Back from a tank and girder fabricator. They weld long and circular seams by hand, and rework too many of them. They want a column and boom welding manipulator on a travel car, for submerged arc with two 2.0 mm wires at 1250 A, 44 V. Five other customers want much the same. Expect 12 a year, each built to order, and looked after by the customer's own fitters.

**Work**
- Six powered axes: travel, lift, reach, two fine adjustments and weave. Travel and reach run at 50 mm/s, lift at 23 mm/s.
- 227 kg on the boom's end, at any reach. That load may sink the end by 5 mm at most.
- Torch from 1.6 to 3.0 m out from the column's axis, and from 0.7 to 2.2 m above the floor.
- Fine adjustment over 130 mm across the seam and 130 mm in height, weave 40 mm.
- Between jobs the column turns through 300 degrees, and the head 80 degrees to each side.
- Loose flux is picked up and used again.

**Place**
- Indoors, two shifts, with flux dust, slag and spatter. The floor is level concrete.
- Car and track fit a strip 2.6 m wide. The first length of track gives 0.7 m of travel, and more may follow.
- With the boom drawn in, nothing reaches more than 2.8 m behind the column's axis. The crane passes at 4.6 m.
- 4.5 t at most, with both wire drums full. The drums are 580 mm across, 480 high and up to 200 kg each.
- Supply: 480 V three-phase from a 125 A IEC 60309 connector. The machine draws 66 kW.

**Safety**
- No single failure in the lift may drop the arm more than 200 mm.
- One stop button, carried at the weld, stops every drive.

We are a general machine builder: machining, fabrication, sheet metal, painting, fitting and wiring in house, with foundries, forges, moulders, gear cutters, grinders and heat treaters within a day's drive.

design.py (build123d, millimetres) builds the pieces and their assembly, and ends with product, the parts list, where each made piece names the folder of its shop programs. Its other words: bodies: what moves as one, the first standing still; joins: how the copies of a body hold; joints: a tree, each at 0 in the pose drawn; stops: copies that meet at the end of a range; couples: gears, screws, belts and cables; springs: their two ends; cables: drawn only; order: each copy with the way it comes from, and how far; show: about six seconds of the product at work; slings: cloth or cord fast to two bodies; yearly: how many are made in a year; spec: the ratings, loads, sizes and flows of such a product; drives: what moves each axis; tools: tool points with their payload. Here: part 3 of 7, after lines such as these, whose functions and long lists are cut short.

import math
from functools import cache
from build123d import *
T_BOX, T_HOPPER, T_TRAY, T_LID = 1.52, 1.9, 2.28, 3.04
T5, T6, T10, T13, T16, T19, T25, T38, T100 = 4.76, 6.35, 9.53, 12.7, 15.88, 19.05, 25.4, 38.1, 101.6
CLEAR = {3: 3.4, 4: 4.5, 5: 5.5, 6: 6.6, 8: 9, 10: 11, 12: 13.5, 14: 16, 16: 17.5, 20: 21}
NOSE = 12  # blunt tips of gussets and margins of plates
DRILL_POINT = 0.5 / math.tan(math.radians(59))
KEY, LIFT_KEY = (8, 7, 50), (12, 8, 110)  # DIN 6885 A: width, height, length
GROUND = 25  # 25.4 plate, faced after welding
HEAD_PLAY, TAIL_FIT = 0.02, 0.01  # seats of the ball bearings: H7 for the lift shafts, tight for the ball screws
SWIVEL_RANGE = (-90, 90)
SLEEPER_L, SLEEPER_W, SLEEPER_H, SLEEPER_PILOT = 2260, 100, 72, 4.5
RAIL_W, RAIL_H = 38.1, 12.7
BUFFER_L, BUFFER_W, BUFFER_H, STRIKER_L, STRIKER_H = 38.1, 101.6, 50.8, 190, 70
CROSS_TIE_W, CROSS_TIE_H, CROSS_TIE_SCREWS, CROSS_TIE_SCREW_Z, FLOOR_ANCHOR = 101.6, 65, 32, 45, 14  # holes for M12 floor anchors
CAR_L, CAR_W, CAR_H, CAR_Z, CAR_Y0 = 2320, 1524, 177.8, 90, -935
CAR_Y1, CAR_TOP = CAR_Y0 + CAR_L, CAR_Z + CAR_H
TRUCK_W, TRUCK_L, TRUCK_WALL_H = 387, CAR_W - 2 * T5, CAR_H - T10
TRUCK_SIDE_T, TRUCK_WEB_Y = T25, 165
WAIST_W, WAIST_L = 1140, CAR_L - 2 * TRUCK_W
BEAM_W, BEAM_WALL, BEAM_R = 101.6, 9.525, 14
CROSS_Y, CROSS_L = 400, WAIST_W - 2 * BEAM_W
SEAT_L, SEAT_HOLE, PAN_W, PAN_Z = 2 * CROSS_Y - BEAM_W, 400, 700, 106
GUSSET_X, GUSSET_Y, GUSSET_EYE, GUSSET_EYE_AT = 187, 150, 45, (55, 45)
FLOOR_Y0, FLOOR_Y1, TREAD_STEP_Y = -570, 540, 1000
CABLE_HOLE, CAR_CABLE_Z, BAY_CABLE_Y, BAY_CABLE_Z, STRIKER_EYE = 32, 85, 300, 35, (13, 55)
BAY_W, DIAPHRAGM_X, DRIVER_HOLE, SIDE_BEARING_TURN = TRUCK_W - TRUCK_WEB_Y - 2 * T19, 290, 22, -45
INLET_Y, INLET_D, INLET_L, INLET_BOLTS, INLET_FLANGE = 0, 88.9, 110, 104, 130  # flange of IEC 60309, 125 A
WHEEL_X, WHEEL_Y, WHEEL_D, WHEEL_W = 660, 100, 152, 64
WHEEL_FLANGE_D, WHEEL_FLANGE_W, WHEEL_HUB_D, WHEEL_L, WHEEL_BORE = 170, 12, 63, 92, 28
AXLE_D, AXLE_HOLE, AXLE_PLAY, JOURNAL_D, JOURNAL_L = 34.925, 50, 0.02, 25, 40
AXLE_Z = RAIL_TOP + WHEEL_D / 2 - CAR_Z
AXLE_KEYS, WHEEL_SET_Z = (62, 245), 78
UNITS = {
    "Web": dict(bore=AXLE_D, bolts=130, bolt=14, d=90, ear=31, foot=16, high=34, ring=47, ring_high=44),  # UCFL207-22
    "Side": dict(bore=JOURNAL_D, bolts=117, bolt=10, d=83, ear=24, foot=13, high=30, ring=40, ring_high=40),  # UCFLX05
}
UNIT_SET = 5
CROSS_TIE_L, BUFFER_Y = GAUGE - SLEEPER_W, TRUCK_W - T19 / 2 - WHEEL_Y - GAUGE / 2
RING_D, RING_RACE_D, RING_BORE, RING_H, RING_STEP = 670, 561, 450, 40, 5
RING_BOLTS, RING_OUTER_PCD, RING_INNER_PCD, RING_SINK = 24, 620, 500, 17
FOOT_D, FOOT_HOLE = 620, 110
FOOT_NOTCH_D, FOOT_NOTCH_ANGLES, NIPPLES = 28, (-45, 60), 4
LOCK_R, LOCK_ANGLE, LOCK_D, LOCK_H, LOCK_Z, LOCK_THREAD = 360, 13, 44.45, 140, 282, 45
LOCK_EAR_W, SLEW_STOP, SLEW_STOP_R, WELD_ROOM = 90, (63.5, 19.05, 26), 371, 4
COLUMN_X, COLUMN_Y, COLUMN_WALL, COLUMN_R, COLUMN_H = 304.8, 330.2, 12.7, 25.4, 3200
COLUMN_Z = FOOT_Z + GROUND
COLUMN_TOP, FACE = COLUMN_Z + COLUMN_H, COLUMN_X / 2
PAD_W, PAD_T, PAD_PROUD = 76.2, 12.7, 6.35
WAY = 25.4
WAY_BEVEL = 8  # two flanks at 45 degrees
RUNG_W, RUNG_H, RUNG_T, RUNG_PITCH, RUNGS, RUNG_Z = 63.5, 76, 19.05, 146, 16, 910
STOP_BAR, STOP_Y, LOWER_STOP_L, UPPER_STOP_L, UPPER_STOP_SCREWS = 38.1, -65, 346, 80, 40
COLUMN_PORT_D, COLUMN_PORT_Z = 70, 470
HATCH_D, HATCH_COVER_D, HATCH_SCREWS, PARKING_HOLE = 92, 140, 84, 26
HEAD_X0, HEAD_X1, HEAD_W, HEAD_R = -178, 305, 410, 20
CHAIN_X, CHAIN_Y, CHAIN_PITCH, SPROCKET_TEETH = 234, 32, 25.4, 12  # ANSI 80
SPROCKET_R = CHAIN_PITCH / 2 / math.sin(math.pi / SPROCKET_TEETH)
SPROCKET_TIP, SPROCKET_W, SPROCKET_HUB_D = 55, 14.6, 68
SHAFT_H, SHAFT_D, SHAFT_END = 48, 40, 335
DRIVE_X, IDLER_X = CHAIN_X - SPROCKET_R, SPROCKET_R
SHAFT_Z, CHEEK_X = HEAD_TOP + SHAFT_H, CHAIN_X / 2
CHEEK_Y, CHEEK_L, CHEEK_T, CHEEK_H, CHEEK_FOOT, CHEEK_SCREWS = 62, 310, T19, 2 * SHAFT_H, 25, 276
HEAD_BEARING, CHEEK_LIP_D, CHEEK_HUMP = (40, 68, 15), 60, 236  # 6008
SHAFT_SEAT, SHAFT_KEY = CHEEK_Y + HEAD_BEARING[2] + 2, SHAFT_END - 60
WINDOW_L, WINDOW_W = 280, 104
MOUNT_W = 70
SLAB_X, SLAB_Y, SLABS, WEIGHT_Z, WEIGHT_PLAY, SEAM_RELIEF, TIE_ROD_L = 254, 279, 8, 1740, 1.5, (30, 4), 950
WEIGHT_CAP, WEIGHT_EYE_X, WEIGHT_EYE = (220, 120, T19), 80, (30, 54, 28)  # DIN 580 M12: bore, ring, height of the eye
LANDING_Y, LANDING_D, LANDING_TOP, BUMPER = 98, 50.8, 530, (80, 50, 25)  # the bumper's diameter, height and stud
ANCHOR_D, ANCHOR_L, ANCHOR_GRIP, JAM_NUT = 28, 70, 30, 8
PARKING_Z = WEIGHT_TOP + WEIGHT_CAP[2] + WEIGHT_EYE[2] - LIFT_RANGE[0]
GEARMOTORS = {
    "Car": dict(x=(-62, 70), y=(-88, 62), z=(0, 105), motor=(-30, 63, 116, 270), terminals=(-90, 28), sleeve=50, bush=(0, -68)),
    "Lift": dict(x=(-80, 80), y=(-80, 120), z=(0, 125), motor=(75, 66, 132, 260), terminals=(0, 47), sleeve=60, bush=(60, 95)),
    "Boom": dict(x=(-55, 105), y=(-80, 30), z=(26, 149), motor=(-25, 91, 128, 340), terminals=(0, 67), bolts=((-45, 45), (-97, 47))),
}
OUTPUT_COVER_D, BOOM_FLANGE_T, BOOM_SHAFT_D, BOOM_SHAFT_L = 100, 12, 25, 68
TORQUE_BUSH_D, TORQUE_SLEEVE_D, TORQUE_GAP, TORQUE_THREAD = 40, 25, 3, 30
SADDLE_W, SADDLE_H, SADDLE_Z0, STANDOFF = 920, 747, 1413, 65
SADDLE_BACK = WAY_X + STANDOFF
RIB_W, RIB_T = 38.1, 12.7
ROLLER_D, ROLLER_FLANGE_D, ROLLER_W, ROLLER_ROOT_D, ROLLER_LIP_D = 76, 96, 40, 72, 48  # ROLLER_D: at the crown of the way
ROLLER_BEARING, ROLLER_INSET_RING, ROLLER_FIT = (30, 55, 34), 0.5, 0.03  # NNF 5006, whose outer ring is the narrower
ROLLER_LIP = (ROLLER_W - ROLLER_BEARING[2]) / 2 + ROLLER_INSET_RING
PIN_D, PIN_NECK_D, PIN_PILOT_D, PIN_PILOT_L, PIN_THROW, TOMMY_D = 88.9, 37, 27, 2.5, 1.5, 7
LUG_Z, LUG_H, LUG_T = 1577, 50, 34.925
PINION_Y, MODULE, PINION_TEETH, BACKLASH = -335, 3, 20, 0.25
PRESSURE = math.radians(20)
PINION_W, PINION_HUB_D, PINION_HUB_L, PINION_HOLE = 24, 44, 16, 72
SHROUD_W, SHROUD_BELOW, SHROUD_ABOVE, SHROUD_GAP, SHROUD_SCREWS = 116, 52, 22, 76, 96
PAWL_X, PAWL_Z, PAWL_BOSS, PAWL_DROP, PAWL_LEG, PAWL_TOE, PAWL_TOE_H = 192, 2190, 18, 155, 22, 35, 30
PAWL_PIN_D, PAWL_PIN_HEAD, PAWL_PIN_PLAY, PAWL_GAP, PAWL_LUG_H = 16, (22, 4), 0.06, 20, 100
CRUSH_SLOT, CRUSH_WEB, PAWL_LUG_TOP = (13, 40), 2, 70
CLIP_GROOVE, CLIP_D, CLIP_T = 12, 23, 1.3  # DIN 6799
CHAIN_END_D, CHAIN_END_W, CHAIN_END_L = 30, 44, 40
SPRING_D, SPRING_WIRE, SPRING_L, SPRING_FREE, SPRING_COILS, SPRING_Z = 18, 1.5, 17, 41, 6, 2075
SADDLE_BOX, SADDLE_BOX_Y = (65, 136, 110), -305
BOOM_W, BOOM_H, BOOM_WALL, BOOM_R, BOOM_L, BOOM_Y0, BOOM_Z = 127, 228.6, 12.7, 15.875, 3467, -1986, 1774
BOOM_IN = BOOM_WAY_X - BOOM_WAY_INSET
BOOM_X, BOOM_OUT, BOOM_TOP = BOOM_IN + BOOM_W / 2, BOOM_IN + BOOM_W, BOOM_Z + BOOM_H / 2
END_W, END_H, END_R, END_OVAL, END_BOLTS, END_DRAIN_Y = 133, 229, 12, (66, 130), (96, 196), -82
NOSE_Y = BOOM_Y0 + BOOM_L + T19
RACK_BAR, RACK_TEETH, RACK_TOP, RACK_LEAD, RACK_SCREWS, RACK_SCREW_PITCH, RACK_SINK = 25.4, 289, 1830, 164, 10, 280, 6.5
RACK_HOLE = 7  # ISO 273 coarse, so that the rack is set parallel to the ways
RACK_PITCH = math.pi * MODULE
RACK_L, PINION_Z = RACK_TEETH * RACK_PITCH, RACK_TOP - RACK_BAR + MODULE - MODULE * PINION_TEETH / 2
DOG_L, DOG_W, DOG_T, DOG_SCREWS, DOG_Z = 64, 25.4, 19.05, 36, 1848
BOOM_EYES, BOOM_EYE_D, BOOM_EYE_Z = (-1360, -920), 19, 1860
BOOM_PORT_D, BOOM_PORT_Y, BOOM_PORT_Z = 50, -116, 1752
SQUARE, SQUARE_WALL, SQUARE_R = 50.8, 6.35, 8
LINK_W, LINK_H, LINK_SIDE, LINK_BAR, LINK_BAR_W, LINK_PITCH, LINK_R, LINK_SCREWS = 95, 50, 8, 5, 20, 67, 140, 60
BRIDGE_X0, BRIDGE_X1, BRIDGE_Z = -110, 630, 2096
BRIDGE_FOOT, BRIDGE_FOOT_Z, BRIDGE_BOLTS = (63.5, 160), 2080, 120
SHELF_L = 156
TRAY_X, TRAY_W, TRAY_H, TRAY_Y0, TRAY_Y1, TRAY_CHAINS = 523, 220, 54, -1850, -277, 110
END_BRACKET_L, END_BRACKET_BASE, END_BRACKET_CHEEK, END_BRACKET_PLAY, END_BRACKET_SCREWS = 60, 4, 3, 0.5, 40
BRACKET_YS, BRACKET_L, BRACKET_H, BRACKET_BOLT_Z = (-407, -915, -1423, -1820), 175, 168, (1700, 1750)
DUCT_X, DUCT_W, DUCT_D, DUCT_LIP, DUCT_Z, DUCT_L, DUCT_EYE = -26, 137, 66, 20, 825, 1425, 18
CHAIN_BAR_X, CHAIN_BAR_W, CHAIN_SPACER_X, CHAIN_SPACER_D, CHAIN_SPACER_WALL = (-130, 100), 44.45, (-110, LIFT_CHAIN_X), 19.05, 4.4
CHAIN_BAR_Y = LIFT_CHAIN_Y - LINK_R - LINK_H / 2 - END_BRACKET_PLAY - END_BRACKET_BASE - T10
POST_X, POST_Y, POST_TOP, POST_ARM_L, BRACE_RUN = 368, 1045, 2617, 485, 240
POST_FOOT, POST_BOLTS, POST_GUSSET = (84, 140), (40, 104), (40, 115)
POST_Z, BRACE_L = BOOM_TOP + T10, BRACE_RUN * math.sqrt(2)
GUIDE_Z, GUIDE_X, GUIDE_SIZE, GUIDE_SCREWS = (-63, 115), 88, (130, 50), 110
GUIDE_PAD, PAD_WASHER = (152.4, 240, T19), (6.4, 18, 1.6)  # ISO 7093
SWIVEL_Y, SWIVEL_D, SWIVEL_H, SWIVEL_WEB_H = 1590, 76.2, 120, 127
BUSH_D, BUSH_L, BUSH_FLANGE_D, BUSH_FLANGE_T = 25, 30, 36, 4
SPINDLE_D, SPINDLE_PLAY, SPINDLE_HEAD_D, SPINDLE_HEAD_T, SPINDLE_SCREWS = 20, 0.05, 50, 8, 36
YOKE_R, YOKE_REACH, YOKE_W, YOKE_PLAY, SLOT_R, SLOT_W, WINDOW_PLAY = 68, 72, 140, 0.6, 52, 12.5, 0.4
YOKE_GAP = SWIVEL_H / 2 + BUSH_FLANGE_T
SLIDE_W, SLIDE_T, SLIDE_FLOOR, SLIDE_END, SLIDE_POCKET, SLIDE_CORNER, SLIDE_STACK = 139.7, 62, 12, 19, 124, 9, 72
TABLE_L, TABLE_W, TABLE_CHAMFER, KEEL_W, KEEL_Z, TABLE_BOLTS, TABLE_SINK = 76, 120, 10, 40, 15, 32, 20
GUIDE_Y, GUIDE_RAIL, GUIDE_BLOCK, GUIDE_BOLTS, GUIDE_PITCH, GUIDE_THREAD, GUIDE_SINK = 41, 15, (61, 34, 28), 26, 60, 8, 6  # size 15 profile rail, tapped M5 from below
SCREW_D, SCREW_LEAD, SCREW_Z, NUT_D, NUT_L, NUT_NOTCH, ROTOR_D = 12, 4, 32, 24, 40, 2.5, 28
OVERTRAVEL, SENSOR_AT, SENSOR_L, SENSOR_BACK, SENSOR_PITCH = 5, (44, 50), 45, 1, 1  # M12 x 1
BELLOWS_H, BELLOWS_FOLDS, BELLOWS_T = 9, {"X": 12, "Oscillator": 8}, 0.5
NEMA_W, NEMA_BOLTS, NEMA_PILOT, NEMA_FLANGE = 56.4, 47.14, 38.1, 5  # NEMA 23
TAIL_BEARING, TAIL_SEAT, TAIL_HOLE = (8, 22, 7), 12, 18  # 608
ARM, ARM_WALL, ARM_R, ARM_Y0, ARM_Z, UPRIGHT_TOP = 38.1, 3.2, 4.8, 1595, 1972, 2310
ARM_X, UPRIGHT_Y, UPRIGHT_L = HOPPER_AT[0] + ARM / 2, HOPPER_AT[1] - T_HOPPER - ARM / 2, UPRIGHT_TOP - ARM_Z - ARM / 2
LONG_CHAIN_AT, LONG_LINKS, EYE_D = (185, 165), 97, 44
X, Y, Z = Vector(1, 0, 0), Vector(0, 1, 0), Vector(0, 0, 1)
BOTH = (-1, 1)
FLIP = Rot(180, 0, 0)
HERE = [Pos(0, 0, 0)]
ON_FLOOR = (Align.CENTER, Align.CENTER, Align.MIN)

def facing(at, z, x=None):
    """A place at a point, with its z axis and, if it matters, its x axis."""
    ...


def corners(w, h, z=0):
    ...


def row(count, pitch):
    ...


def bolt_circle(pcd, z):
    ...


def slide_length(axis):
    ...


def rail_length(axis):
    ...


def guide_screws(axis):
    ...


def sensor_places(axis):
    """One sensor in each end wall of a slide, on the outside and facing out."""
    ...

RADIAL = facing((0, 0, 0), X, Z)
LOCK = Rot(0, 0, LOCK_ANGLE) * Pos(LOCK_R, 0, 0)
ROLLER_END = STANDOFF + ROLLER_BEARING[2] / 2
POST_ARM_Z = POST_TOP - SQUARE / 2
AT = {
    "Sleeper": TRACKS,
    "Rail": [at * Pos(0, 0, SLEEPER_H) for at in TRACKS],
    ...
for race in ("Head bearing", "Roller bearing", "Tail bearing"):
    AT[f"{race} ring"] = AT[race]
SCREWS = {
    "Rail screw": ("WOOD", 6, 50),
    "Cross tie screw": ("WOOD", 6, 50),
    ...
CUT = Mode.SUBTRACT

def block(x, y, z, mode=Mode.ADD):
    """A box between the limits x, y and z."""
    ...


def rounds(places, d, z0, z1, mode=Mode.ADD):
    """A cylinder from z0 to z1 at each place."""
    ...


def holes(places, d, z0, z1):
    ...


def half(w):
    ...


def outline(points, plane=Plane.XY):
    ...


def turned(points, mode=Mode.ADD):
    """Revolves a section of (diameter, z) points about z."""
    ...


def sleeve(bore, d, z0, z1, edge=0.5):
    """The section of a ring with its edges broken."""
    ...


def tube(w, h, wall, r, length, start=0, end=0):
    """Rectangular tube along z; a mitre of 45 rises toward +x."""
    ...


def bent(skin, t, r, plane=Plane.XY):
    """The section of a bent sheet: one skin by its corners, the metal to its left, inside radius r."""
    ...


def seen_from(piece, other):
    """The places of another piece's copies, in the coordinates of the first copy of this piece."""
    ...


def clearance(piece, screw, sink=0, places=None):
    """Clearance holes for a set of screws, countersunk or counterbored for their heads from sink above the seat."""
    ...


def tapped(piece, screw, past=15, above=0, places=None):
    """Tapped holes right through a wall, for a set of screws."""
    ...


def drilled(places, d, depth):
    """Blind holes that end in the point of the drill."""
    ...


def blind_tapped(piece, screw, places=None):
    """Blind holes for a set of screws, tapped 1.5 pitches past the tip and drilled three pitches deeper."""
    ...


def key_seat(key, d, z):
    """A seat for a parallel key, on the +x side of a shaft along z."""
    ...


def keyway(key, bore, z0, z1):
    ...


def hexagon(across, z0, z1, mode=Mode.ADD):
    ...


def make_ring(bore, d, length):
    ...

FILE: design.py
# ---------------------------------------------------------------- track and car


def make_sleeper():
    with BuildPart() as sleeper:
        Box(SLEEPER_L, SLEEPER_W, SLEEPER_H, align=ON_FLOOR)
        for screw in ("Rail screw", "Cross tie screw"):
            drilled(seen_from("Sleeper", screw), SLEEPER_PILOT, SCREWS[screw][2] + 2)
    return sleeper.part


def make_rail():
    with BuildPart() as rail:
        Box(SLEEPER_L, RAIL_W, RAIL_H, align=ON_FLOOR)
        clearance("Rail", "Rail screw")
    return rail.part


def make_bar(w, h, length):
    """A plain length of flat or square bar, along z."""
    with BuildPart() as bar:
        Box(w, h, length, align=ON_FLOOR)
    return bar.part


def make_cross_tie():
    """Holds the two sleepers to gauge, carries a buffer, and is anchored to the floor."""
    w = CROSS_TIE_L / 2
    with BuildPart() as tie:
        extrude(bent([(-w, CROSS_TIE_H), (-w, 0), (w, 0), (w, CROSS_TIE_H)], T10, T13, Plane.YZ), CROSS_TIE_W / 2, both=True)
        holes([Pos(0, s * (BUFFER_Y + y)) for s in BOTH for y in row(2, 2 * BUFFER_W)], FLOOR_ANCHOR, 0, T10)
        clearance("Cross tie", "Cross tie screw")
    return tie.part


def make_buffer():
    return make_bar(BUFFER_L, BUFFER_W, BUFFER_H)


def truck_wall(t=T19):
    block(half(TRUCK_L), (0, TRUCK_WALL_H), (0, t))


def make_truck_side():
    with BuildPart() as side:
        truck_wall(TRUCK_SIDE_T)
        blind_tapped("Truck side", "Cap screw")
        blind_tapped("Truck side", "Side bearing bolt")
    return side.part


def make_truck_web():
    with BuildPart() as web:
        truck_wall()
        holes([Pos(s * WHEEL_X, AXLE_Z) for s in BOTH], AXLE_HOLE, 0, T19)
        holes(seen_from("Truck web", "Side bearing bolt")[:4], DRIVER_HOLE, 0, TRUCK_W)
        tapped("Truck web", "Web bearing bolt")
    return web.part


def make_truck_back():
    """A straight driver reaches all bearing bolts through it."""
    with BuildPart() as back:
        truck_wall()
        holes([Pos(s * WHEEL_X, AXLE_Z) for s in BOTH], AXLE_HOLE, 0, T19)
        holes([Pos(0, CAR_CABLE_Z)], CABLE_HOLE, 0, T19)
        holes(seen_from("Truck back", "Torque bush")[:2], TORQUE_BUSH_D, 0, T19 + TORQUE_GAP)
        for unit in UNITS:
            holes(seen_from("Truck back", f"{unit} bearing bolt")[:4], DRIVER_HOLE, 0, TRUCK_W)
        blind_tapped("Truck back", "Cap screw")
    return back.part


def make_truck_top():
    return make_bar(TRUCK_L, TRUCK_W, T10)


def make_truck_floor():
    """Closes the bay between web and back to a box, which takes the wheels' moment to the beams."""
    return make_bar(WAIST_W, BAY_W, T10)


def make_diaphragm():
    with BuildPart() as diaphragm:
        block((0, TRUCK_WEB_Y - TRUCK_SIDE_T), (0, TRUCK_WALL_H), (0, T13))
    return diaphragm.part


def make_bay_rib():
    with BuildPart() as rib:
        block((TRUCK_WEB_Y + T19, TRUCK_W - T19), (T10, TRUCK_WALL_H), (0, T13))
        holes([Pos(BAY_CABLE_Y, BAY_CABLE_Z)], CABLE_HOLE, 0, T13)
    return rib.part


def make_striker():
    """Hangs under the driven truck with a limit switch on each side, and meets the buffers of the track."""
    eye, eye_z = STRIKER_EYE
    with BuildPart() as striker:
        block(half(STRIKER_L), (0, STRIKER_H), (0, T19))
        holes([Pos(0, eye_z)], eye, 0, T19)
        tapped("Striker", "Switch screw")
    return striker.part


def make_truck_cap():
    with BuildPart() as cap:
        block(half(TRUCK_W), (0, CAR_H), (0, T5))
        fillet(cap.edges().filter_by(Axis.Z), 4)
        clearance("Truck cap", "Cap screw")
    return cap.part


def make_inlet_beam():
    with BuildPart() as beam:
        tube(BEAM_W, CAR_H, BEAM_WALL, BEAM_R, WAIST_L)
        holes(seen_from("Inlet beam", "Mains inlet"), INLET_D, -BEAM_W, 0)
        tapped("Inlet beam", "Inlet screw")
        tapped("Inlet beam", "Earth screw")
    return beam.part


def make_side_beam():
    with BuildPart() as beam:
        tube(BEAM_W, CAR_H, BEAM_WALL, BEAM_R, WAIST_L)
    return beam.part


def make_cross_beam():
    with BuildPart() as beam:
        tube(BEAM_W, CAR_H, BEAM_WALL, BEAM_R, CROSS_L)
        holes([facing((0, CAR_CABLE_Z - CAR_H / 2, CROSS_L / 2), X)], CABLE_HOLE, *half(BEAM_W))
    return beam.part


def make_ring_seat():
    with BuildPart() as seat:
        Box(CROSS_L, SEAT_L, GROUND, align=ON_FLOOR)
        holes(HERE, SEAT_HOLE, 0, GROUND)
        tapped("Ring seat", "Outer race bolt")
    return seat.part


def make_cable_pan():
    """Carries the slack turn of the cables that pass through the slewing ring."""
    return make_bar(PAN_W, SEAT_L, T5)


def make_corner_gusset():
    with BuildPart() as gusset:
        extrude(outline([(0, 0), (GUSSET_X, 0), (GUSSET_X, NOSE), (NOSE, GUSSET_Y), (0, GUSSET_Y)]), T10)
        holes([Pos(*GUSSET_EYE_AT)], GUSSET_EYE, 0, T10)
    return gusset.part


def make_floor_plate():
    with BuildPart() as plate:
        block(half(WAIST_W), (FLOOR_Y0, FLOOR_Y1), (0, T6))
        holes(HERE, RING_D + 4, 0, T6)
        with Locations(*seen_from("Floor plate", "Slew stop")):
            Box(SLEW_STOP[0] + 4 * WELD_ROOM, SLEW_STOP[1] + 2 * WELD_ROOM, T6, align=ON_FLOOR, mode=CUT)
    return plate.part


def make_tread_plate():
    with BuildPart() as plate:
        block(half(WAIST_W), (0, TREAD_STEP_Y - FLOOR_Y1), (0, T10))
        block(half(TRUCK_L - 2 * NOSE), (TREAD_STEP_Y - FLOOR_Y1, CAR_Y1 - FLOOR_Y1 - NOSE), (0, T10))
    return plate.part


def make_slew_stop():
    return make_bar(*SLEW_STOP)


def make_wheel(flanged):
    rim = WHEEL_FLANGE_D if flanged else WHEEL_D
    groove = [(rim, WHEEL_FLANGE_W - 3), (WHEEL_D, WHEEL_FLANGE_W), (WHEEL_D, WHEEL_W - WHEEL_FLANGE_W), (rim, WHEEL_W - WHEEL_FLANGE_W + 3)]
    with BuildPart() as wheel:
        turned([(WHEEL_BORE, 1), (WHEEL_BORE + 2, 0), (rim - 2, 0), (rim, 1), *(groove if flanged else []), (rim, WHEEL_W - 1), (rim - 2, WHEEL_W),
                (WHEEL_HUB_D, WHEEL_W), (WHEEL_HUB_D, WHEEL_L - 1), (WHEEL_HUB_D - 2, WHEEL_L), (WHEEL_BORE + 2, WHEEL_L), (WHEEL_BORE, WHEEL_L - 1)])
        keyway(KEY, WHEEL_BORE, 0, WHEEL_L)
        holes([Pos(0, 0, WHEEL_SET_Z) * RADIAL], 8, WHEEL_BORE / 2, WHEEL_HUB_D)
    return wheel.part


def make_axle(length):
    """A journal for the side bearing, the wheel's seat, and bar size through the web bearing."""
    seat = WHEEL_BORE - AXLE_PLAY
    with BuildPart() as axle:
        turned([(0, -JOURNAL_L), (JOURNAL_D - 2, -JOURNAL_L), (JOURNAL_D, 1 - JOURNAL_L), (JOURNAL_D, -1.5), (seat, 0), (seat, WHEEL_L),
                (AXLE_D, WHEEL_L), (AXLE_D, length - 1), (AXLE_D - 2, length), (0, length)])
        key_seat(KEY, WHEEL_BORE, AXLE_KEYS[0])
        if length > AXLE_KEYS[1]:
            key_seat(KEY, AXLE_D, AXLE_KEYS[1])
    return axle.part

def make_flange_bearing(name):
    size = UNITS[name]
    ears = [Pos(x, 0) for x in row(2, size["bolts"])]
    with BuildPart() as unit:
        with BuildSketch():
            with Locations(*ears):
                Circle(size["ear"] / 2)
            lean = X.rotate(Axis.Z, math.degrees(math.acos((size["d"] - size["ear"]) / size["bolts"])))
            ear, boss = lean * size["ear"] / 2 + X * size["bolts"] / 2, lean * size["d"] / 2
            flank = [(ear.X, ear.Y), (boss.X, boss.Y), (-boss.X, boss.Y), (-ear.X, ear.Y)]
            Polygon(*flank, *[(-x, -y) for x, y in flank], align=None)
            Circle(size["d"] / 2)
        extrude(amount=size["foot"])
        rounds(HERE, size["d"] - 6, size["foot"], size["high"])
        holes(HERE, size["ring"] + 0.5, 0, size["high"])
        holes(HERE, size["ring"] + 10.5, 9.7, 26.3)
        holes(ears, CLEAR[size["bolt"]], 0, size["foot"])
    return unit.part


def make_flange_bearing_ring(name):
    size = UNITS[name]
    with BuildPart() as ring:
        rounds(HERE, size["ring"], 1, size["ring_high"])
        rounds(HERE, size["ring"] + 10, 10, 26)
        holes(HERE, size["bore"] + AXLE_PLAY, 0, size["ring_high"])
        holes([Pos(0, 0, size["ring_high"] - UNIT_SET) * RADIAL], 8, 0, size["ring"])
    return ring.part


def make_mains_inlet():
    """Recessed into the beam, where no foot or fork can knock it."""
    with BuildPart() as inlet:
        Box(INLET_FLANGE, INLET_FLANGE, 8, align=ON_FLOOR)
        fillet(inlet.edges().filter_by(Axis.Z), 8)
        rounds(HERE, INLET_D - 1, -INLET_L, 0)
        holes(HERE, 82, -67, 8)
        rounds(corners(30, 30), 10, -67, -2)
        clearance("Mains inlet", "Inlet screw")
    return inlet.part


def make_outer_race():
    """Its grease nipples are sunk, for the lock post to pass."""
    race, middle = RING_RACE_D + 0.5, (RING_H + RING_STEP) / 2
    with BuildPart() as ring:
        turned([(race, 0), (RING_D, 0), (RING_D, RING_H - 2), (RING_D - 4, RING_H), (race, RING_H), (race, middle + 10), (race + 20, middle), (race, middle - 10)])
        clearance("Outer race", "Outer race bolt", sink=RING_SINK)
        nipples = [Rot(0, 0, (k + 0.5) * 360 / NIPPLES + 180 / RING_BOLTS) * facing((RING_D / 2, 0, middle), X) for k in range(NIPPLES)]
        holes(nipples, 18, -12, 0)
        rounds(nipples, 11, -12, -8)
        rounds(nipples, 6.5, -8, -1)
    return ring.part


def make_inner_race():
    race, middle = RING_RACE_D, (RING_H - RING_STEP) / 2
    with BuildPart() as ring:
        turned([(RING_BORE, 0), (race, 0), (race, middle - 10), (race + 20, middle), (race, middle + 10), (race, RING_H), (RING_BORE, RING_H)])
        holes(bolt_circle(RING_INNER_PCD, 0), 16, 0, RING_H)
    return ring.part


# ---------------------------------------------------------------- column


def make_column_foot():
    """Slewing brings each bolt of the outer race under a notch in its rim."""
    with BuildPart() as foot:
        with BuildSketch():
            Circle(FOOT_D / 2)
            with Locations(LOCK):
                Rectangle(LOCK_EAR_W, LOCK_EAR_W, align=(Align.MAX, Align.CENTER))
            with Locations(LOCK):
                Circle(LOCK_D / 2 + 0.02, mode=CUT)
            Circle(FOOT_HOLE / 2, mode=CUT)
            with Locations(*[Rot(0, 0, angle) * Pos(RING_OUTER_PCD / 2, 0) for angle in FOOT_NOTCH_ANGLES]):
                Circle(FOOT_NOTCH_D / 2, mode=CUT)
        extrude(amount=GROUND)
        clearance("Column foot", "Inner race bolt")
    return foot.part


def make_lock_post():
    """Threaded at its foot, so that the screw is held close to the plate on which it bears."""
    with BuildPart() as post:
        turned([(20, 0), (LOCK_D - 2, 0), (LOCK_D, 1), (LOCK_D, LOCK_H - 1), (LOCK_D - 2, LOCK_H), (CLEAR[20], LOCK_H), (CLEAR[20], LOCK_THREAD), (20, LOCK_THREAD)])
    return post.part


def make_column():
    """With the saddle at the bottom, a 25 mm bar through the hatch, both eyes and the hole in front parks the counterweight; the chains are linked through the hatch."""
    with BuildPart() as column:
        tube(COLUMN_X, COLUMN_Y, COLUMN_WALL, COLUMN_R, COLUMN_H)
        holes([facing((-FACE, 0, COLUMN_PORT_Z - COLUMN_Z), X)], COLUMN_PORT_D, 0, COLUMN_WALL)
        holes(seen_from("Column", "Hatch cover"), HATCH_D, -COLUMN_WALL, 0)
        holes([facing((FACE, 0, PARKING_Z - COLUMN_Z), X)], PARKING_HOLE, -COLUMN_WALL, 0)
        for screw in ("Deck bolt", "Upper stop screw", "Duct screw", "Box screw", "Earth screw", "Hatch screw", "Chain bar screw"):
            tapped("Column", screw)
        blind_tapped("Column", "Head screw")
    return column.part


def make_hatch_cover():
    with BuildPart() as cover:
        rounds(HERE, HATCH_COVER_D, 0, T_LID)
        clearance("Hatch cover", "Hatch screw")
    return cover.part


def make_landing_post():
    """Stops a falling counterweight above the cables that cross the column."""
    length = LANDING_TOP - COLUMN_Z
    with BuildPart() as post:
        rounds(HERE, LANDING_D, 0, length)
        holes([Pos(0, 0, length)], 12, -BUMPER[2] - 3, 0)
        drilled([Pos(0, 0, length)], 10.2, BUMPER[2] + 9)
    return post.part


def make_bumper():
    d, high, stud = BUMPER
    with BuildPart() as bumper:
        turned([(0, -stud), (12, -stud), (12, 0), (d, 0), (d, high - 8), (d - 16, high), (0, high)])
    return bumper.part


def make_way_pad():
    return make_bar(PAD_W, PAD_T, COLUMN_H)


def make_way(length):
    """Along x; its two flanks are ground straight after welding, and carry the vee of the rollers."""
    w, crown = WAY / 2, WAY / 2 - WAY_BEVEL
    with BuildPart() as bar:
        extrude(outline([(-w, 0), (w, 0), (w, WAY - WAY_BEVEL), (crown, WAY), (-crown, WAY), (-w, WAY - WAY_BEVEL)], Plane.YZ), length)
    return bar.part


def make_ladder_block():
    return make_bar(RUNG_T, RUNG_W, RUNG_H)


def make_lower_stop():
    return make_bar(STOP_BAR, STOP_BAR, LOWER_STOP_L)


def make_upper_stop():
    with BuildPart() as stop:
        Box(STOP_BAR, STOP_BAR, UPPER_STOP_L, align=ON_FLOOR)
        clearance("Upper stop", "Upper stop screw")
    return stop.part


def make_head_plate():
    with BuildPart() as plate:
        with BuildSketch():
            with Locations(((HEAD_X0 + HEAD_X1) / 2, 0)):
                RectangleRounded(HEAD_X1 - HEAD_X0, HEAD_W, HEAD_R)
            with Locations((CHEEK_X, 0)):
                RectangleRounded(WINDOW_L, WINDOW_W, 10, mode=CUT)
        extrude(amount=T19)
        clearance("Head plate", "Head screw")
        tapped("Head plate", "Cheek screw")
        blind_tapped("Head plate", "Spare chain screw")
        holes([Pos(*LONG_CHAIN_AT)], 12, 0, T19)
    return plate.part


def make_motor_mount():
    """Holds the lift gearmotor's torque bush."""
    eye = SHAFT_H + GEARMOTORS["Lift"]["bush"][1]
    with BuildPart() as mount:
        block(half(MOUNT_W), (0, eye), (0, T19))
        rounds([Pos(0, eye)], MOUNT_W, 0, T19)
        holes([Pos(0, eye)], TORQUE_BUSH_D, 0, T19)
    return mount.part


def make_cheek():
    """Carries one end of both chain shafts; the seats open toward the chains and slide over the bearings, which the lips of both cheeks shut in."""
    shafts = [Pos(x, SHAFT_H) for x in row(2, DRIVE_X - IDLER_X)]
    with BuildPart() as cheek:
        with BuildSketch() as side:
            Rectangle(CHEEK_L, CHEEK_FOOT, align=(Align.CENTER, Align.MIN))
            Rectangle(CHEEK_HUMP, CHEEK_H, align=(Align.CENTER, Align.MIN))
            fillet(side.vertices().group_by(Axis.Y)[-1], CHEEK_H - SHAFT_H)
            fillet([v for v in side.vertices() if abs(v.X) < CHEEK_L / 2 - 1 and abs(v.Y - CHEEK_FOOT) < 1], 9)
        extrude(amount=CHEEK_T)
        holes(shafts, CHEEK_LIP_D, 0, CHEEK_T)
        holes(shafts, HEAD_BEARING[1] + HEAD_PLAY, CHEEK_T - HEAD_BEARING[2], CHEEK_T)
        clearance("Cheek", "Cheek screw")
    return cheek.part


def make_chain_shaft(driven):
    end, seat = SHAFT_SEAT, SHAFT_D + 0.01
    stub = [(SHAFT_D - AXLE_PLAY, end), (SHAFT_D - AXLE_PLAY, SHAFT_END - 1), (SHAFT_D - 2, SHAFT_END), (0, SHAFT_END)]
    with BuildPart() as shaft:
        turned([(0, -end), (seat - 2, -end), (seat, 1 - end), (seat, end - 1), *(stub if driven else [(seat - 2, end), (0, end)])])
        key_seat(LIFT_KEY, SHAFT_D, 0)
        if driven:
            key_seat(LIFT_KEY, SHAFT_D, SHAFT_KEY)
    return shaft.part


def make_twin_sprocket():
    with BuildPart() as sprocket:
        rounds(HERE, SHAFT_D + 8, -CHEEK_Y, CHEEK_Y)
        rounds(HERE, SPROCKET_HUB_D, 6 - CHEEK_Y, CHEEK_Y - 6)
        with BuildSketch(*[Plane.XY.offset(s * CHAIN_Y - SPROCKET_W / 2) for s in BOTH]):
            Circle(SPROCKET_TIP)
            with PolarLocations(SPROCKET_R + 2, SPROCKET_TEETH):
                Circle(10, mode=CUT)
        extrude(amount=SPROCKET_W)
        holes(HERE, SHAFT_D + 0.03, -CHEEK_Y, CHEEK_Y)
        keyway(LIFT_KEY, SHAFT_D, -CHEEK_Y, CHEEK_Y)
    return sprocket.part


def make_weight_slab():
    with BuildPart() as slab:
        Box(SLAB_X, SLAB_Y, T100, align=ON_FLOOR)
        fillet(slab.edges().filter_by(Axis.Z), 10)
        holes([Pos(0, s * CHAIN_Y) for s in BOTH], CLEAR[16], 0, T100)
    return slab.part


def make_weight_guide():
    """Cut to the measured bore of its own column, and relieved in the middle of each side for the tube's seam. It lies between steel plates, so that no nut bears on it."""
    gap, (w, deep) = COLUMN_WALL + WEIGHT_PLAY, SEAM_RELIEF
    with BuildPart() as guide:
        with BuildSketch():
            RectangleRounded(COLUMN_X - 2 * gap, COLUMN_Y - 2 * gap, COLUMN_R)
            with Locations(*[at for s in BOTH for at in (Pos(0, s * (COLUMN_Y / 2 - gap)), Pos(s * (FACE - gap), 0) * Rot(0, 0, 90))]):
                Rectangle(w, 2 * deep, mode=CUT)
        extrude(amount=T13)
        holes([Pos(0, s * CHAIN_Y) for s in BOTH], 16.2, 0, T13)
    return guide.part


def make_weight_cap():
    with BuildPart() as cap:
        Box(*WEIGHT_CAP, align=ON_FLOOR)
        holes([Pos(0, s * CHAIN_Y) for s in BOTH], CLEAR[16], 0, WEIGHT_CAP[2])
        holes([Pos(s * WEIGHT_EYE_X, 0) for s in BOTH], 12, 0, WEIGHT_CAP[2])
    return cap.part


def make_weight_eye():
    bore, ring, high = WEIGHT_EYE
    with BuildPart() as eye:
        rounds(HERE, 12, 1 - WEIGHT_CAP[2], 0)
        rounds(HERE, bore, 0, 10)
        with Locations(facing((0, 0, high), X)):
            Cylinder(ring / 2, (ring - bore) / 2)
            Cylinder(bore / 2, ring, mode=CUT)
    return eye.part


def make_chain_anchor():
    with BuildPart() as anchor:
        Cylinder(ANCHOR_D / 2, ANCHOR_L, align=ON_FLOOR)
        holes(HERE, 16, 0, ANCHOR_GRIP + 5)
        holes([facing((0, 0, ANCHOR_L - 12), Y)], 8, *half(ANCHOR_D))
    return anchor.part


# ---------------------------------------------------------------- saddle


def make_saddle_plate():
    with BuildPart() as plate:
        block(half(SADDLE_W), (0, SADDLE_H), (0, T25))
        holes(seen_from("Saddle plate", "Boom gearmotor"), PINION_HOLE + 1, -T25, 0)
        drilled([at * Pos(PIN_THROW, 0) for at in seen_from("Saddle plate", "Roller pin")], PIN_PILOT_D, PIN_PILOT_L + 0.5)
        drilled([at * FLIP for at in seen_from("Saddle plate", "Pawl spring")], SPRING_D + 1, SPRING_L - DRILL_POINT)
        for screw in ("Roller bolt", "Boom motor bolt", "Switch screw", "Saddle box screw", "Shroud screw"):
            tapped("Saddle plate", screw)
    return plate.part


def make_saddle_rib():
    with BuildPart() as rib:
        Box(RIB_W, RIB_T, SADDLE_H, align=ON_FLOOR)
        holes([facing((0, 0, BRIDGE_FOOT_Z - SADDLE_Z0 + z), Y) for z in row(2, BRIDGE_BOLTS)], 10, *half(RIB_T))
    return rib.part


def make_stop_lug():
    return make_bar(LUG_T, STOP_BAR, LUG_H)


def make_boom_stop():
    return make_bar(STOP_BAR, STOP_BAR, DOG_W)


def make_pawl_lug():
    """When the pawl catches a fall, the pin shears the web over its hole and ploughs up the narrower slot: about 80 kN over 15 mm, for 1.2 kJ."""
    back, (w, length), slot = SADDLE_BACK - PAWL_X, CRUSH_SLOT, PAWL_PIN_D / 2 + CRUSH_WEB
    with BuildPart() as lug:
        extrude(outline([(back, -PAWL_LUG_H), (back, PAWL_LUG_TOP), (-PAWL_BOSS, PAWL_LUG_TOP), (-PAWL_BOSS, -PAWL_LUG_H / 2), (0, -PAWL_LUG_H)]), T13)
        fillet(lug.edges().filter_by(Axis.Z).group_by(Axis.Y)[-1], 12)
        with BuildSketch():
            with Locations((0, slot + length / 2)):
                RectangleRounded(w, length, 2)
        extrude(amount=T13, mode=CUT)
        holes(HERE, PAWL_PIN_D, 0, T13)
    return lug.part


def make_pawl():
    """The chains pull its arm up and hold its leg against the saddle; the toe falls onto the ladder if they slacken."""
    back, arm = SADDLE_BACK - PAWL_X, CHAIN_X - PAWL_X
    with BuildPart() as pawl:
        with BuildSketch():
            with Locations((arm / 2, 0)):
                SlotCenterToCenter(arm, 2 * PAWL_BOSS)
            Polygon((back - PAWL_LEG, 0), (back - PAWL_LEG, PAWL_TOE_H - PAWL_DROP), (back - PAWL_TOE, PAWL_TOE_H / 3 - PAWL_DROP),
                    (back - PAWL_TOE, -PAWL_DROP), (back, -PAWL_DROP), (back, 0), align=None)
        extrude(amount=T19)
        holes([Pos(0, 0), Pos(arm, 0)], PAWL_PIN_D, 0, T19)
    return pawl.part


def make_clevis_pin(grip):
    (head, high), d, groove = PAWL_PIN_HEAD, PAWL_PIN_D - PAWL_PIN_PLAY, grip + CLIP_T + 0.05
    with BuildPart() as pin:
        turned([(0, -high), (head - 1, -high), (head, 0.5 - high), (head, 0), (d, 0), (d, grip), (CLIP_GROOVE, grip), (CLIP_GROOVE, groove),
                (d, groove), (d, groove + 3), (d - 2, groove + 4), (0, groove + 4)])
    return pin.part


def make_chain_end():
    with BuildPart() as end:
        Cylinder(CHAIN_END_D / 2, CHAIN_END_W)
        block((0, CHAIN_END_L), half(22), half(CHAIN_END_W - 10))
        holes(HERE, PAWL_PIN_D + 1, *half(CHAIN_END_W))
    return end.part


def make_pawl_spring():
    return make_ring(SPRING_D - 2 * SPRING_WIRE, SPRING_D, SPRING_L)


def roller_pin_blank():
    bore, _, width = ROLLER_BEARING
    seat, shoulder, neck = bore + 0.01, ROLLER_END - width, STANDOFF - ROLLER_W / 2 - 2
    with BuildPart() as blank:
        turned([(0, -PIN_PILOT_L), (PIN_D, -PIN_PILOT_L), (PIN_D, neck - 1), (PIN_D - 2, neck), (PIN_NECK_D, neck), (PIN_NECK_D, shoulder),
                (seat, shoulder), (seat, ROLLER_END - 0.5), (seat - 1, ROLLER_END), (0, ROLLER_END)])
    return blank.part


def make_roller_pin():
    """Pilot and bolt lie off centre: turned by a pin spanner, it sets the roller onto its way, and the boom's rack into mesh. Its base stays shut to 2 kN m."""
    bolt = [Pos(PIN_THROW, 0)]
    with BuildPart() as pin:
        add(roller_pin_blank())
        holes(HERE, PIN_D, -PIN_PILOT_L, 0)
        rounds(bolt, PIN_PILOT_D - 0.05, -PIN_PILOT_L, 0)
        holes(bolt, CLEAR[20], -PIN_PILOT_L, ROLLER_END)
        drilled([facing((-PIN_D / 2, 0, STANDOFF / 3), -X)], TOMMY_D, TOMMY_D)
    return pin.part


def vee_width(d):
    """Half the width of a roller's vee at a diameter."""
    return WAY / 2 - WAY_BEVEL + (d - ROLLER_D) / 2


def make_roller():
    """Its vee takes up the play both ways when the pin is set."""
    seat, rim, middle = ROLLER_BEARING[1] - ROLLER_FIT, ROLLER_FLANGE_D, ROLLER_W / 2
    vee = [(d, middle + s * vee_width(d)) for s, d in ((-1, rim), (-1, ROLLER_ROOT_D), (1, ROLLER_ROOT_D), (1, rim))]
    with BuildPart() as roller:
        turned([(ROLLER_LIP_D, 0), (rim - 2, 0), (rim, 1), *vee, (rim, ROLLER_W - 1), (rim - 2, ROLLER_W), (seat + 2, ROLLER_W), (seat, ROLLER_W - 1),
                (seat, ROLLER_LIP), (ROLLER_LIP_D, ROLLER_LIP)])
    return roller.part


def make_pinion():
    pitch = MODULE * PINION_TEETH / 2
    base, root, tip = pitch * math.cos(PRESSURE), pitch - 1.25 * MODULE, pitch + MODULE

    def flank(r):
        angle = math.acos(min(base / r, 1))
        return (RACK_PITCH / 2 - BACKLASH) / (2 * pitch) + math.tan(PRESSURE) - PRESSURE - math.tan(angle) + angle

    radii = [root] + [base + (tip - base) * k / 5 for k in range(6)]
    tooth = [(r, -flank(r)) for r in radii] + [(r, flank(r)) for r in radii[::-1]]
    turns = [k * math.tau / PINION_TEETH for k in range(PINION_TEETH)]
    with BuildPart() as pinion:
        extrude(outline([(r * math.cos(turn + a), r * math.sin(turn + a)) for turn in turns for r, a in tooth]), PINION_W)
        rounds(HERE, PINION_HUB_D, PINION_W, PINION_W + PINION_HUB_L)
        holes(HERE, BOOM_SHAFT_D, 0, PINION_W + PINION_HUB_L)
        keyway(KEY, BOOM_SHAFT_D, 0, PINION_W + PINION_HUB_L)
        holes([Pos(0, 0, PINION_W + PINION_HUB_L / 2) * RADIAL], 6, BOOM_SHAFT_D / 2, PINION_HUB_D)
    return pinion.part


def make_pinion_shroud():
    """Closes the gap between saddle and boom round the pinion, up to the rack."""
    with BuildPart() as shroud:
        block(half(SHROUD_W), (-SHROUD_BELOW, SHROUD_ABOVE), (0, T38))
        fillet(shroud.edges().filter_by(Axis.Z).group_by(Axis.Y)[0], SHROUD_BELOW / 2)
        holes(HERE, SHROUD_GAP, 0, T38)
        block(half(SHROUD_GAP), (0, SHROUD_ABOVE), (0, T38), CUT)
        clearance("Pinion shroud", "Shroud screw")
    return shroud.part


def make_saddle_box():
    depth, w, h = SADDLE_BOX
    with BuildPart() as box:
        block(half(w), (-h, 0), (0, depth))
        fillet(box.edges().filter_by(Axis.Z), 8)
        block((-12, 62), (-10, 24), (0, 4))
        clearance("Saddle box", "Saddle box screw")
    return box.part


def make_bridge_foot():
    with BuildPart() as foot:
        Box(*BRIDGE_FOOT, T6, align=ON_FLOOR)
        clearance("Bridge foot", "Bridge bolt")
    return foot.part


def make_bridge():
    with BuildPart() as bridge:
        tube(SQUARE, SQUARE, SQUARE_WALL, SQUARE_R, BRIDGE_X1 - BRIDGE_X0)
        tapped("Bridge", "Cable chain screw")
    return bridge.part


def make_shelf():
    with BuildPart() as shelf:
        Box(TRAY_W - 10, SHELF_L, T10, align=ON_FLOOR)
        tapped("Shelf", "Cable chain screw")
    return shelf.part


def make_cable_chain(runs):
    """Two runs along x and the bend between them."""
    pivots = []
    for run, side in zip(runs, (1, -1)):
        links = round(run / LINK_PITCH)
        straight = [Vector((run - LINK_H / 2) * k / links, side * LINK_R) for k in range(links + 1)]
        pivots += straight[::-1] + [Vector(0, LINK_R).rotate(Axis.Z, 30 * k) for k in range(1, 6)] if side > 0 else straight
    links = [(Pos((a + b) / 2) * Rot(0, 0, math.degrees(math.atan2(b.Y - a.Y, b.X - a.X))), (b - a).length) for a, b in zip(pivots, pivots[1:])]
    end = Pos(runs[0] - LINK_H / 2, LINK_R - (LINK_H - LINK_BAR) / 2)
    with BuildPart() as chain:
        with BuildSketch(Plane.XY.offset(-LINK_W / 2), Plane.XY.offset(LINK_W / 2 - LINK_SIDE)):
            for pitch in {round(length) for _, length in links}:
                with Locations(*[at for at, length in links if round(length) == pitch]):
                    Rectangle(pitch - 10, LINK_H)
            with Locations(*pivots):
                Circle(LINK_H / 2 - 4)
                Circle(6, mode=CUT)
        extrude(amount=LINK_SIDE)
        with BuildSketch(Plane.XY.offset(-LINK_W / 2)):
            with Locations(*[at * Pos(0, s * (LINK_H - LINK_BAR) / 2) for at, _ in links for s in BOTH]):
                Rectangle(LINK_BAR_W, LINK_BAR)
            with Locations(end * Pos(-10, 0)):
                Rectangle(LINK_H, LINK_BAR)
        extrude(amount=LINK_W)
        holes([end * facing((0, 0, z), Y) for z in row(2, LINK_SCREWS)], CLEAR[6], *half(LINK_BAR))
    return chain.part


def make_end_bracket():
    w = LINK_W / 2 + END_BRACKET_PLAY
    with BuildPart() as bracket:
        block(half(END_BRACKET_L), half(2 * (w + END_BRACKET_CHEEK)), (0, END_BRACKET_BASE + LINK_H))
        fillet(bracket.edges().filter_by(Axis.X).group_by(Axis.Z)[0], END_BRACKET_BASE)
        fillet(bracket.edges().filter_by(Axis.Y).group_by(Axis.Z)[-1], LINK_H / 2)
        block(half(END_BRACKET_L), half(2 * w), (END_BRACKET_BASE, END_BRACKET_BASE + LINK_H), CUT)
        holes([facing((0, 0, END_BRACKET_BASE + END_BRACKET_PLAY + LINK_H / 2), Y)], 12, *half(2 * LINK_W))
        clearance("End bracket", "End bracket screw", places=seen_from("End bracket", "End bracket screw")[:2])
    return bracket.part


def make_chain_bar():
    """Stands off the column over the duct, and carries the fixed ends of both lift cable chains."""
    with BuildPart() as bar:
        block(CHAIN_BAR_X, half(CHAIN_BAR_W), (0, T10))
        tapped("Chain bar", "End bracket screw")
        clearance("Chain bar", "Chain bar screw")
    return bar.part


def make_chain_spacer():
    return make_ring(CHAIN_SPACER_D - 2 * CHAIN_SPACER_WALL, CHAIN_SPACER_D, CHAIN_BAR_Y - COLUMN_Y / 2)


def make_duct():
    w = DUCT_W / 2
    with BuildPart() as duct:
        skin = [(-w - DUCT_LIP, 0), (T_BOX - w, 0), (T_BOX - w, DUCT_D - T_BOX), (w - T_BOX, DUCT_D - T_BOX), (w - T_BOX, 0), (w + DUCT_LIP, 0)]
        extrude(bent(skin, T_BOX, T_BOX), DUCT_L)
        holes([facing((0, DUCT_D, 95), Y)], DUCT_EYE, -T_BOX, 0)
        clearance("Duct", "Duct screw")
    return duct.part


# ---------------------------------------------------------------- boom


def make_boom():
    with BuildPart() as boom:
        tube(BOOM_W, BOOM_H, BOOM_WALL, BOOM_R, BOOM_L)
        holes(seen_from("Boom", "Boom plug"), BOOM_PORT_D, -BOOM_WALL, 0)
        holes([AT["Boom"][0].inverse() * facing((BOOM_IN, y, BOOM_EYE_Z), X) for y in BOOM_EYES], BOOM_EYE_D, 0, BOOM_WALL)
        for screw in ("Rack screw", "Dog screw", "Bracket bolt", "Post bolt", "Box screw", "Earth screw"):
            tapped("Boom", screw)
    return boom.part


def make_end_plate():
    with BuildPart() as plate:
        with BuildSketch():
            RectangleRounded(END_W, END_H, END_R)
            SlotOverall(END_OVAL[1], END_OVAL[0], rotation=90, mode=CUT)
        extrude(amount=T19)
        holes([Pos(x, y) for x in row(2, END_BOLTS[0]) for y in row(3, END_BOLTS[1] / 2)], 12, 0, T19)
        holes([Pos(0, END_DRAIN_Y)], 6, 0, T19)
    return plate.part


def make_rack():
    line, lean = RACK_BAR - MODULE, math.tan(PRESSURE)
    flanks = [(RACK_PITCH / 4 - 1.25 * MODULE * lean, line - 1.25 * MODULE), (RACK_PITCH / 4 + MODULE * lean, RACK_BAR)]
    tooth = flanks + [(RACK_PITCH - x, y) for x, y in flanks[::-1]]
    teeth = [(k * RACK_PITCH + x, y) for k in range(RACK_TEETH) for x, y in tooth]
    with BuildPart() as rack:
        extrude(outline([(0, flanks[0][1]), (0, 0), (RACK_L, 0), (RACK_L, flanks[0][1]), *teeth[::-1]]), RACK_BAR)
        clearance("Rack", "Rack screw", sink=RACK_SINK)
        holes(seen_from("Rack", "Rack screw"), RACK_HOLE, -RACK_BAR, 0)
    return rack.part


def make_dog():
    with BuildPart() as dog:
        Box(DOG_L, DOG_W, DOG_T, align=ON_FLOOR)
        clearance("Dog", "Dog screw", places=seen_from("Dog", "Dog screw")[:2])
    return dog.part


def make_boom_plug():
    with BuildPart() as plug:
        turned([(0, -BOOM_WALL), (BOOM_PORT_D, -BOOM_WALL), (BOOM_PORT_D, 0), (70, 0), (70, 6), (60, 12), (44, 12), (40, 4), (0, 4)])
    return plug.part


def make_bracket_leg():
    with BuildPart() as leg:
        Box(T6, SQUARE, BRACKET_H, align=ON_FLOOR)
        clearance("Bracket leg", "Bracket bolt")
    return leg.part


def make_bracket_arm():
    with BuildPart() as arm:
        tube(SQUARE, SQUARE, SQUARE_WALL, SQUARE_R, BRACKET_L)
        tapped("Bracket arm", "Tray screw")
    return arm.part


def make_tray():
    w = TRAY_W / 2
    with BuildPart() as tray:
        extrude(bent([(-w, TRAY_H), (-w, 0), (w, 0), (w, TRAY_H)], T_TRAY, T_TRAY), TRAY_Y1 - TRAY_Y0)
        clearance("Tray", "Tray screw")
        holes(seen_from("Tray", "End bracket nut"), CLEAR[6], -T_TRAY, 0)
    return tray.part


def make_post_foot():
    with BuildPart() as foot:
        Box(*POST_FOOT, T10, align=ON_FLOOR)
        fillet(foot.edges().filter_by(Axis.Z), 5)
        clearance("Post foot", "Post bolt")
    return foot.part


def make_post():
    with BuildPart() as post:
        tube(SQUARE, SQUARE, SQUARE_WALL, SQUARE_R, POST_ARM_Z - POST_Z, end=45)
    return post.part


def make_post_arm():
    with BuildPart() as arm:
        tube(SQUARE, SQUARE, SQUARE_WALL, SQUARE_R, POST_ARM_L, end=45)
        tapped("Post arm", "Guide box screw")
    return arm.part


def make_post_brace():
    with BuildPart() as brace:
        tube(SQUARE, SQUARE, SQUARE_WALL, SQUARE_R, BRACE_L, start=45, end=-45)
    return brace.part


def make_gusset(w, h, t):
    with BuildPart() as gusset:
        extrude(outline([(0, 0), (w, 0), (w, t), (t, h), (0, h)]), t)
    return gusset.part


def make_guide_pad():
    """Insulates the straighteners, which carry the live wire, from their box."""
    with BuildPart() as pad:
        Box(*GUIDE_PAD, align=ON_FLOOR)
        clearance("Guide pad", "Guide box screw")
        tapped("Guide pad", "Wire guide screw")
    return pad.part


def make_wire_guide():
    """Five-roll wire straightener with its setting knob; the wire runs along x."""
    length, w = GUIDE_SIZE
    wire = GUIDE_X - T_BOX - GUIDE_PAD[2]
    with BuildPart() as guide:
        block(half(length), half(w), (0, 3))
        block(half(length - 40), half(w), (0, wire - 12))
        rounds([Pos(x, 12.5 * (-1) ** k) for k, x in enumerate(row(5, 16))], 21, wire - 12, wire + 8)
        rounds([facing((0, w / 2, wire - 30), Y)], 8, 0, 12)
        rounds([facing((0, w / 2, wire - 30), Y)], 32, 12, 26)
        clearance("Wire guide", "Wire guide screw")
    return guide.part


# ---------------------------------------------------------------- head


def make_swivel_plate():
    with BuildPart() as plate:
        with BuildSketch():
            RectangleRounded(END_W, END_H, END_R)
        extrude(amount=T13)
        clearance("Swivel plate", "Swivel bolt")
    return plate.part


def make_swivel_web():
    """The clamp screw draws the upper yoke arm onto its top edge."""
    with BuildPart() as web:
        Box(T25, SWIVEL_WEB_H, SWIVEL_Y - SWIVEL_D / 2 - NOSE_Y - T13, align=ON_FLOOR)
        blind_tapped("Swivel web", "Swivel clamp")
    return web.part


def make_swivel_housing():
    with BuildPart() as housing:
        turned(sleeve(BUSH_D, SWIVEL_D, 0, SWIVEL_H, 1))
    return housing.part


def make_swivel_bush():
    with BuildPart() as bush:
        turned([(SPINDLE_D, 2 - BUSH_L), (BUSH_D + 0.03, 2 - BUSH_L), (BUSH_D + 0.03, 0), (BUSH_FLANGE_D, 0), (BUSH_FLANGE_D, BUSH_FLANGE_T), (SPINDLE_D, BUSH_FLANGE_T)])
    return bush.part


def make_yoke_arm(upper):
    """The ends of the upper arm's slot stop the swivel."""
    with BuildPart() as arm:
        with BuildSketch():
            Circle(YOKE_R)
            Rectangle(2 * YOKE_R, YOKE_REACH, align=(Align.CENTER, Align.MIN))
            if upper:
                with BuildLine() as path:
                    CenterArc((0, 0), SLOT_R, 270 + SWIVEL_RANGE[0], SWIVEL_RANGE[1] - SWIVEL_RANGE[0])
                SlotArc(path.line.edge(), SLOT_W, mode=CUT)
        extrude(amount=T16)
        holes(HERE, SPINDLE_D, 0, T16)
        if upper:
            tapped("Upper yoke arm", "Spindle screw")
    return arm.part

def make_yoke_plate():
    """The hopper arm passes through its ear, and is welded all round."""
    w, low, x, y = YOKE_W / 2, YOKE_GAP + T16 + NOSE, ARM_X - BOOM_X, ARM_Z + ARM / 2 - BOOM_Z
    ear = ARM / 2 + NOSE
    with BuildPart() as plate:
        extrude(outline([(-w, -low), (w, -low), (w, low), (x + ear, y + ear), (x - ear, y + ear), (x - ear, y - 1.5 * ARM), (-w, YOKE_GAP)]), T13)
        with BuildSketch():
            with Locations((x, y + WINDOW_PLAY / 2)):
                RectangleRounded(ARM + WINDOW_PLAY, ARM + WINDOW_PLAY, ARM_R)
        extrude(amount=T13, mode=CUT)
        tapped("Yoke plate", "Stack screw")
    return plate.part


def make_spindle():
    d, length = SPINDLE_D - SPINDLE_PLAY, 2 * (YOKE_GAP + T16) + YOKE_PLAY
    with BuildPart() as spindle:
        turned([(0, -length), (d - 2, -length), (d, 1 - length), (d, 0), (SPINDLE_HEAD_D, 0), (SPINDLE_HEAD_D, SPINDLE_HEAD_T - 1), (SPINDLE_HEAD_D - 2, SPINDLE_HEAD_T), (0, SPINDLE_HEAD_T)])
        clearance("Spindle", "Spindle screw")
    return spindle.part


def make_slide_body(axis):
    name, length = "Oscillator body" if axis == "Oscillator" else "Slide body", slide_length(axis)
    motor = facing((length / 2, 0, SCREW_Z), X, Y)
    with BuildPart() as body:
        Box(length, SLIDE_W, SLIDE_T, align=ON_FLOOR)
        with BuildSketch(Plane.XY.offset(SLIDE_FLOOR)):
            RectangleRounded(length - 2 * SLIDE_END, SLIDE_POCKET, SLIDE_CORNER)
        extrude(amount=SLIDE_T, mode=CUT)
        holes([motor], NEMA_PILOT + 0.1, -SLIDE_END, 0)
        holes([motor], TAIL_HOLE, -length, SLIDE_END - length)
        holes([motor], TAIL_BEARING[1] - TAIL_FIT, -length, TAIL_SEAT - length)
        blind_tapped(name, "Motor screw", places=[motor * at for at in corners(NEMA_BOLTS, NEMA_BOLTS, NEMA_FLANGE)])
        clearance(name, "Guide rail screw", GUIDE_SINK, [Pos(x, s * GUIDE_Y, GUIDE_SINK) * FLIP for s in BOTH for x in guide_screws(axis)])
        holes(sensor_places(axis), 12, -SLIDE_END, 0)
        clearance(name, "Stack screw", places=corners(TABLE_BOLTS, TABLE_BOLTS, SLIDE_FLOOR))
    return body.part


def make_guide_rail(axis):
    with BuildPart() as rail:
        Box(rail_length(axis), GUIDE_RAIL, GUIDE_RAIL, align=ON_FLOOR)
        with Locations(*[(0, s * GUIDE_RAIL / 2, 8) for s in BOTH]):
            Box(slide_length(axis), 3, 4, mode=CUT)
        holes([Pos(x, 0) for x in guide_screws(axis)], SCREWS["Guide rail screw"][1], 0, GUIDE_THREAD)
    return rail.part


def make_slide_sensor():
    """With its lock nut; its face lies just inside the wall, where the table can't strike it."""
    face = SENSOR_BACK - SLIDE_END
    with BuildPart() as sensor:
        rounds(HERE, 12, face, face + SENSOR_L)
        hexagon(17, 0, 4)
    return sensor.part


def make_bellows(axis):
    """Coated cloth over the pocket, stuck to the table and to the end of the body."""
    start, end, t = TABLE_L / 2, slide_length(axis) / 2, BELLOWS_T
    flanks = 2 * BELLOWS_FOLDS[axis]
    step = (end - start - 4 * t) / flanks
    folds = [(start + k * step, SLIDE_T + (BELLOWS_H - t) * (k % 2)) for k in range(flanks + 1)] + [(end, SLIDE_T)]
    with BuildPart() as bellows:
        extrude(outline(folds + [(x, z + t) for x, z in folds[::-1]], Plane.XZ), SLIDE_W / 2, both=True)
    return bellows.part
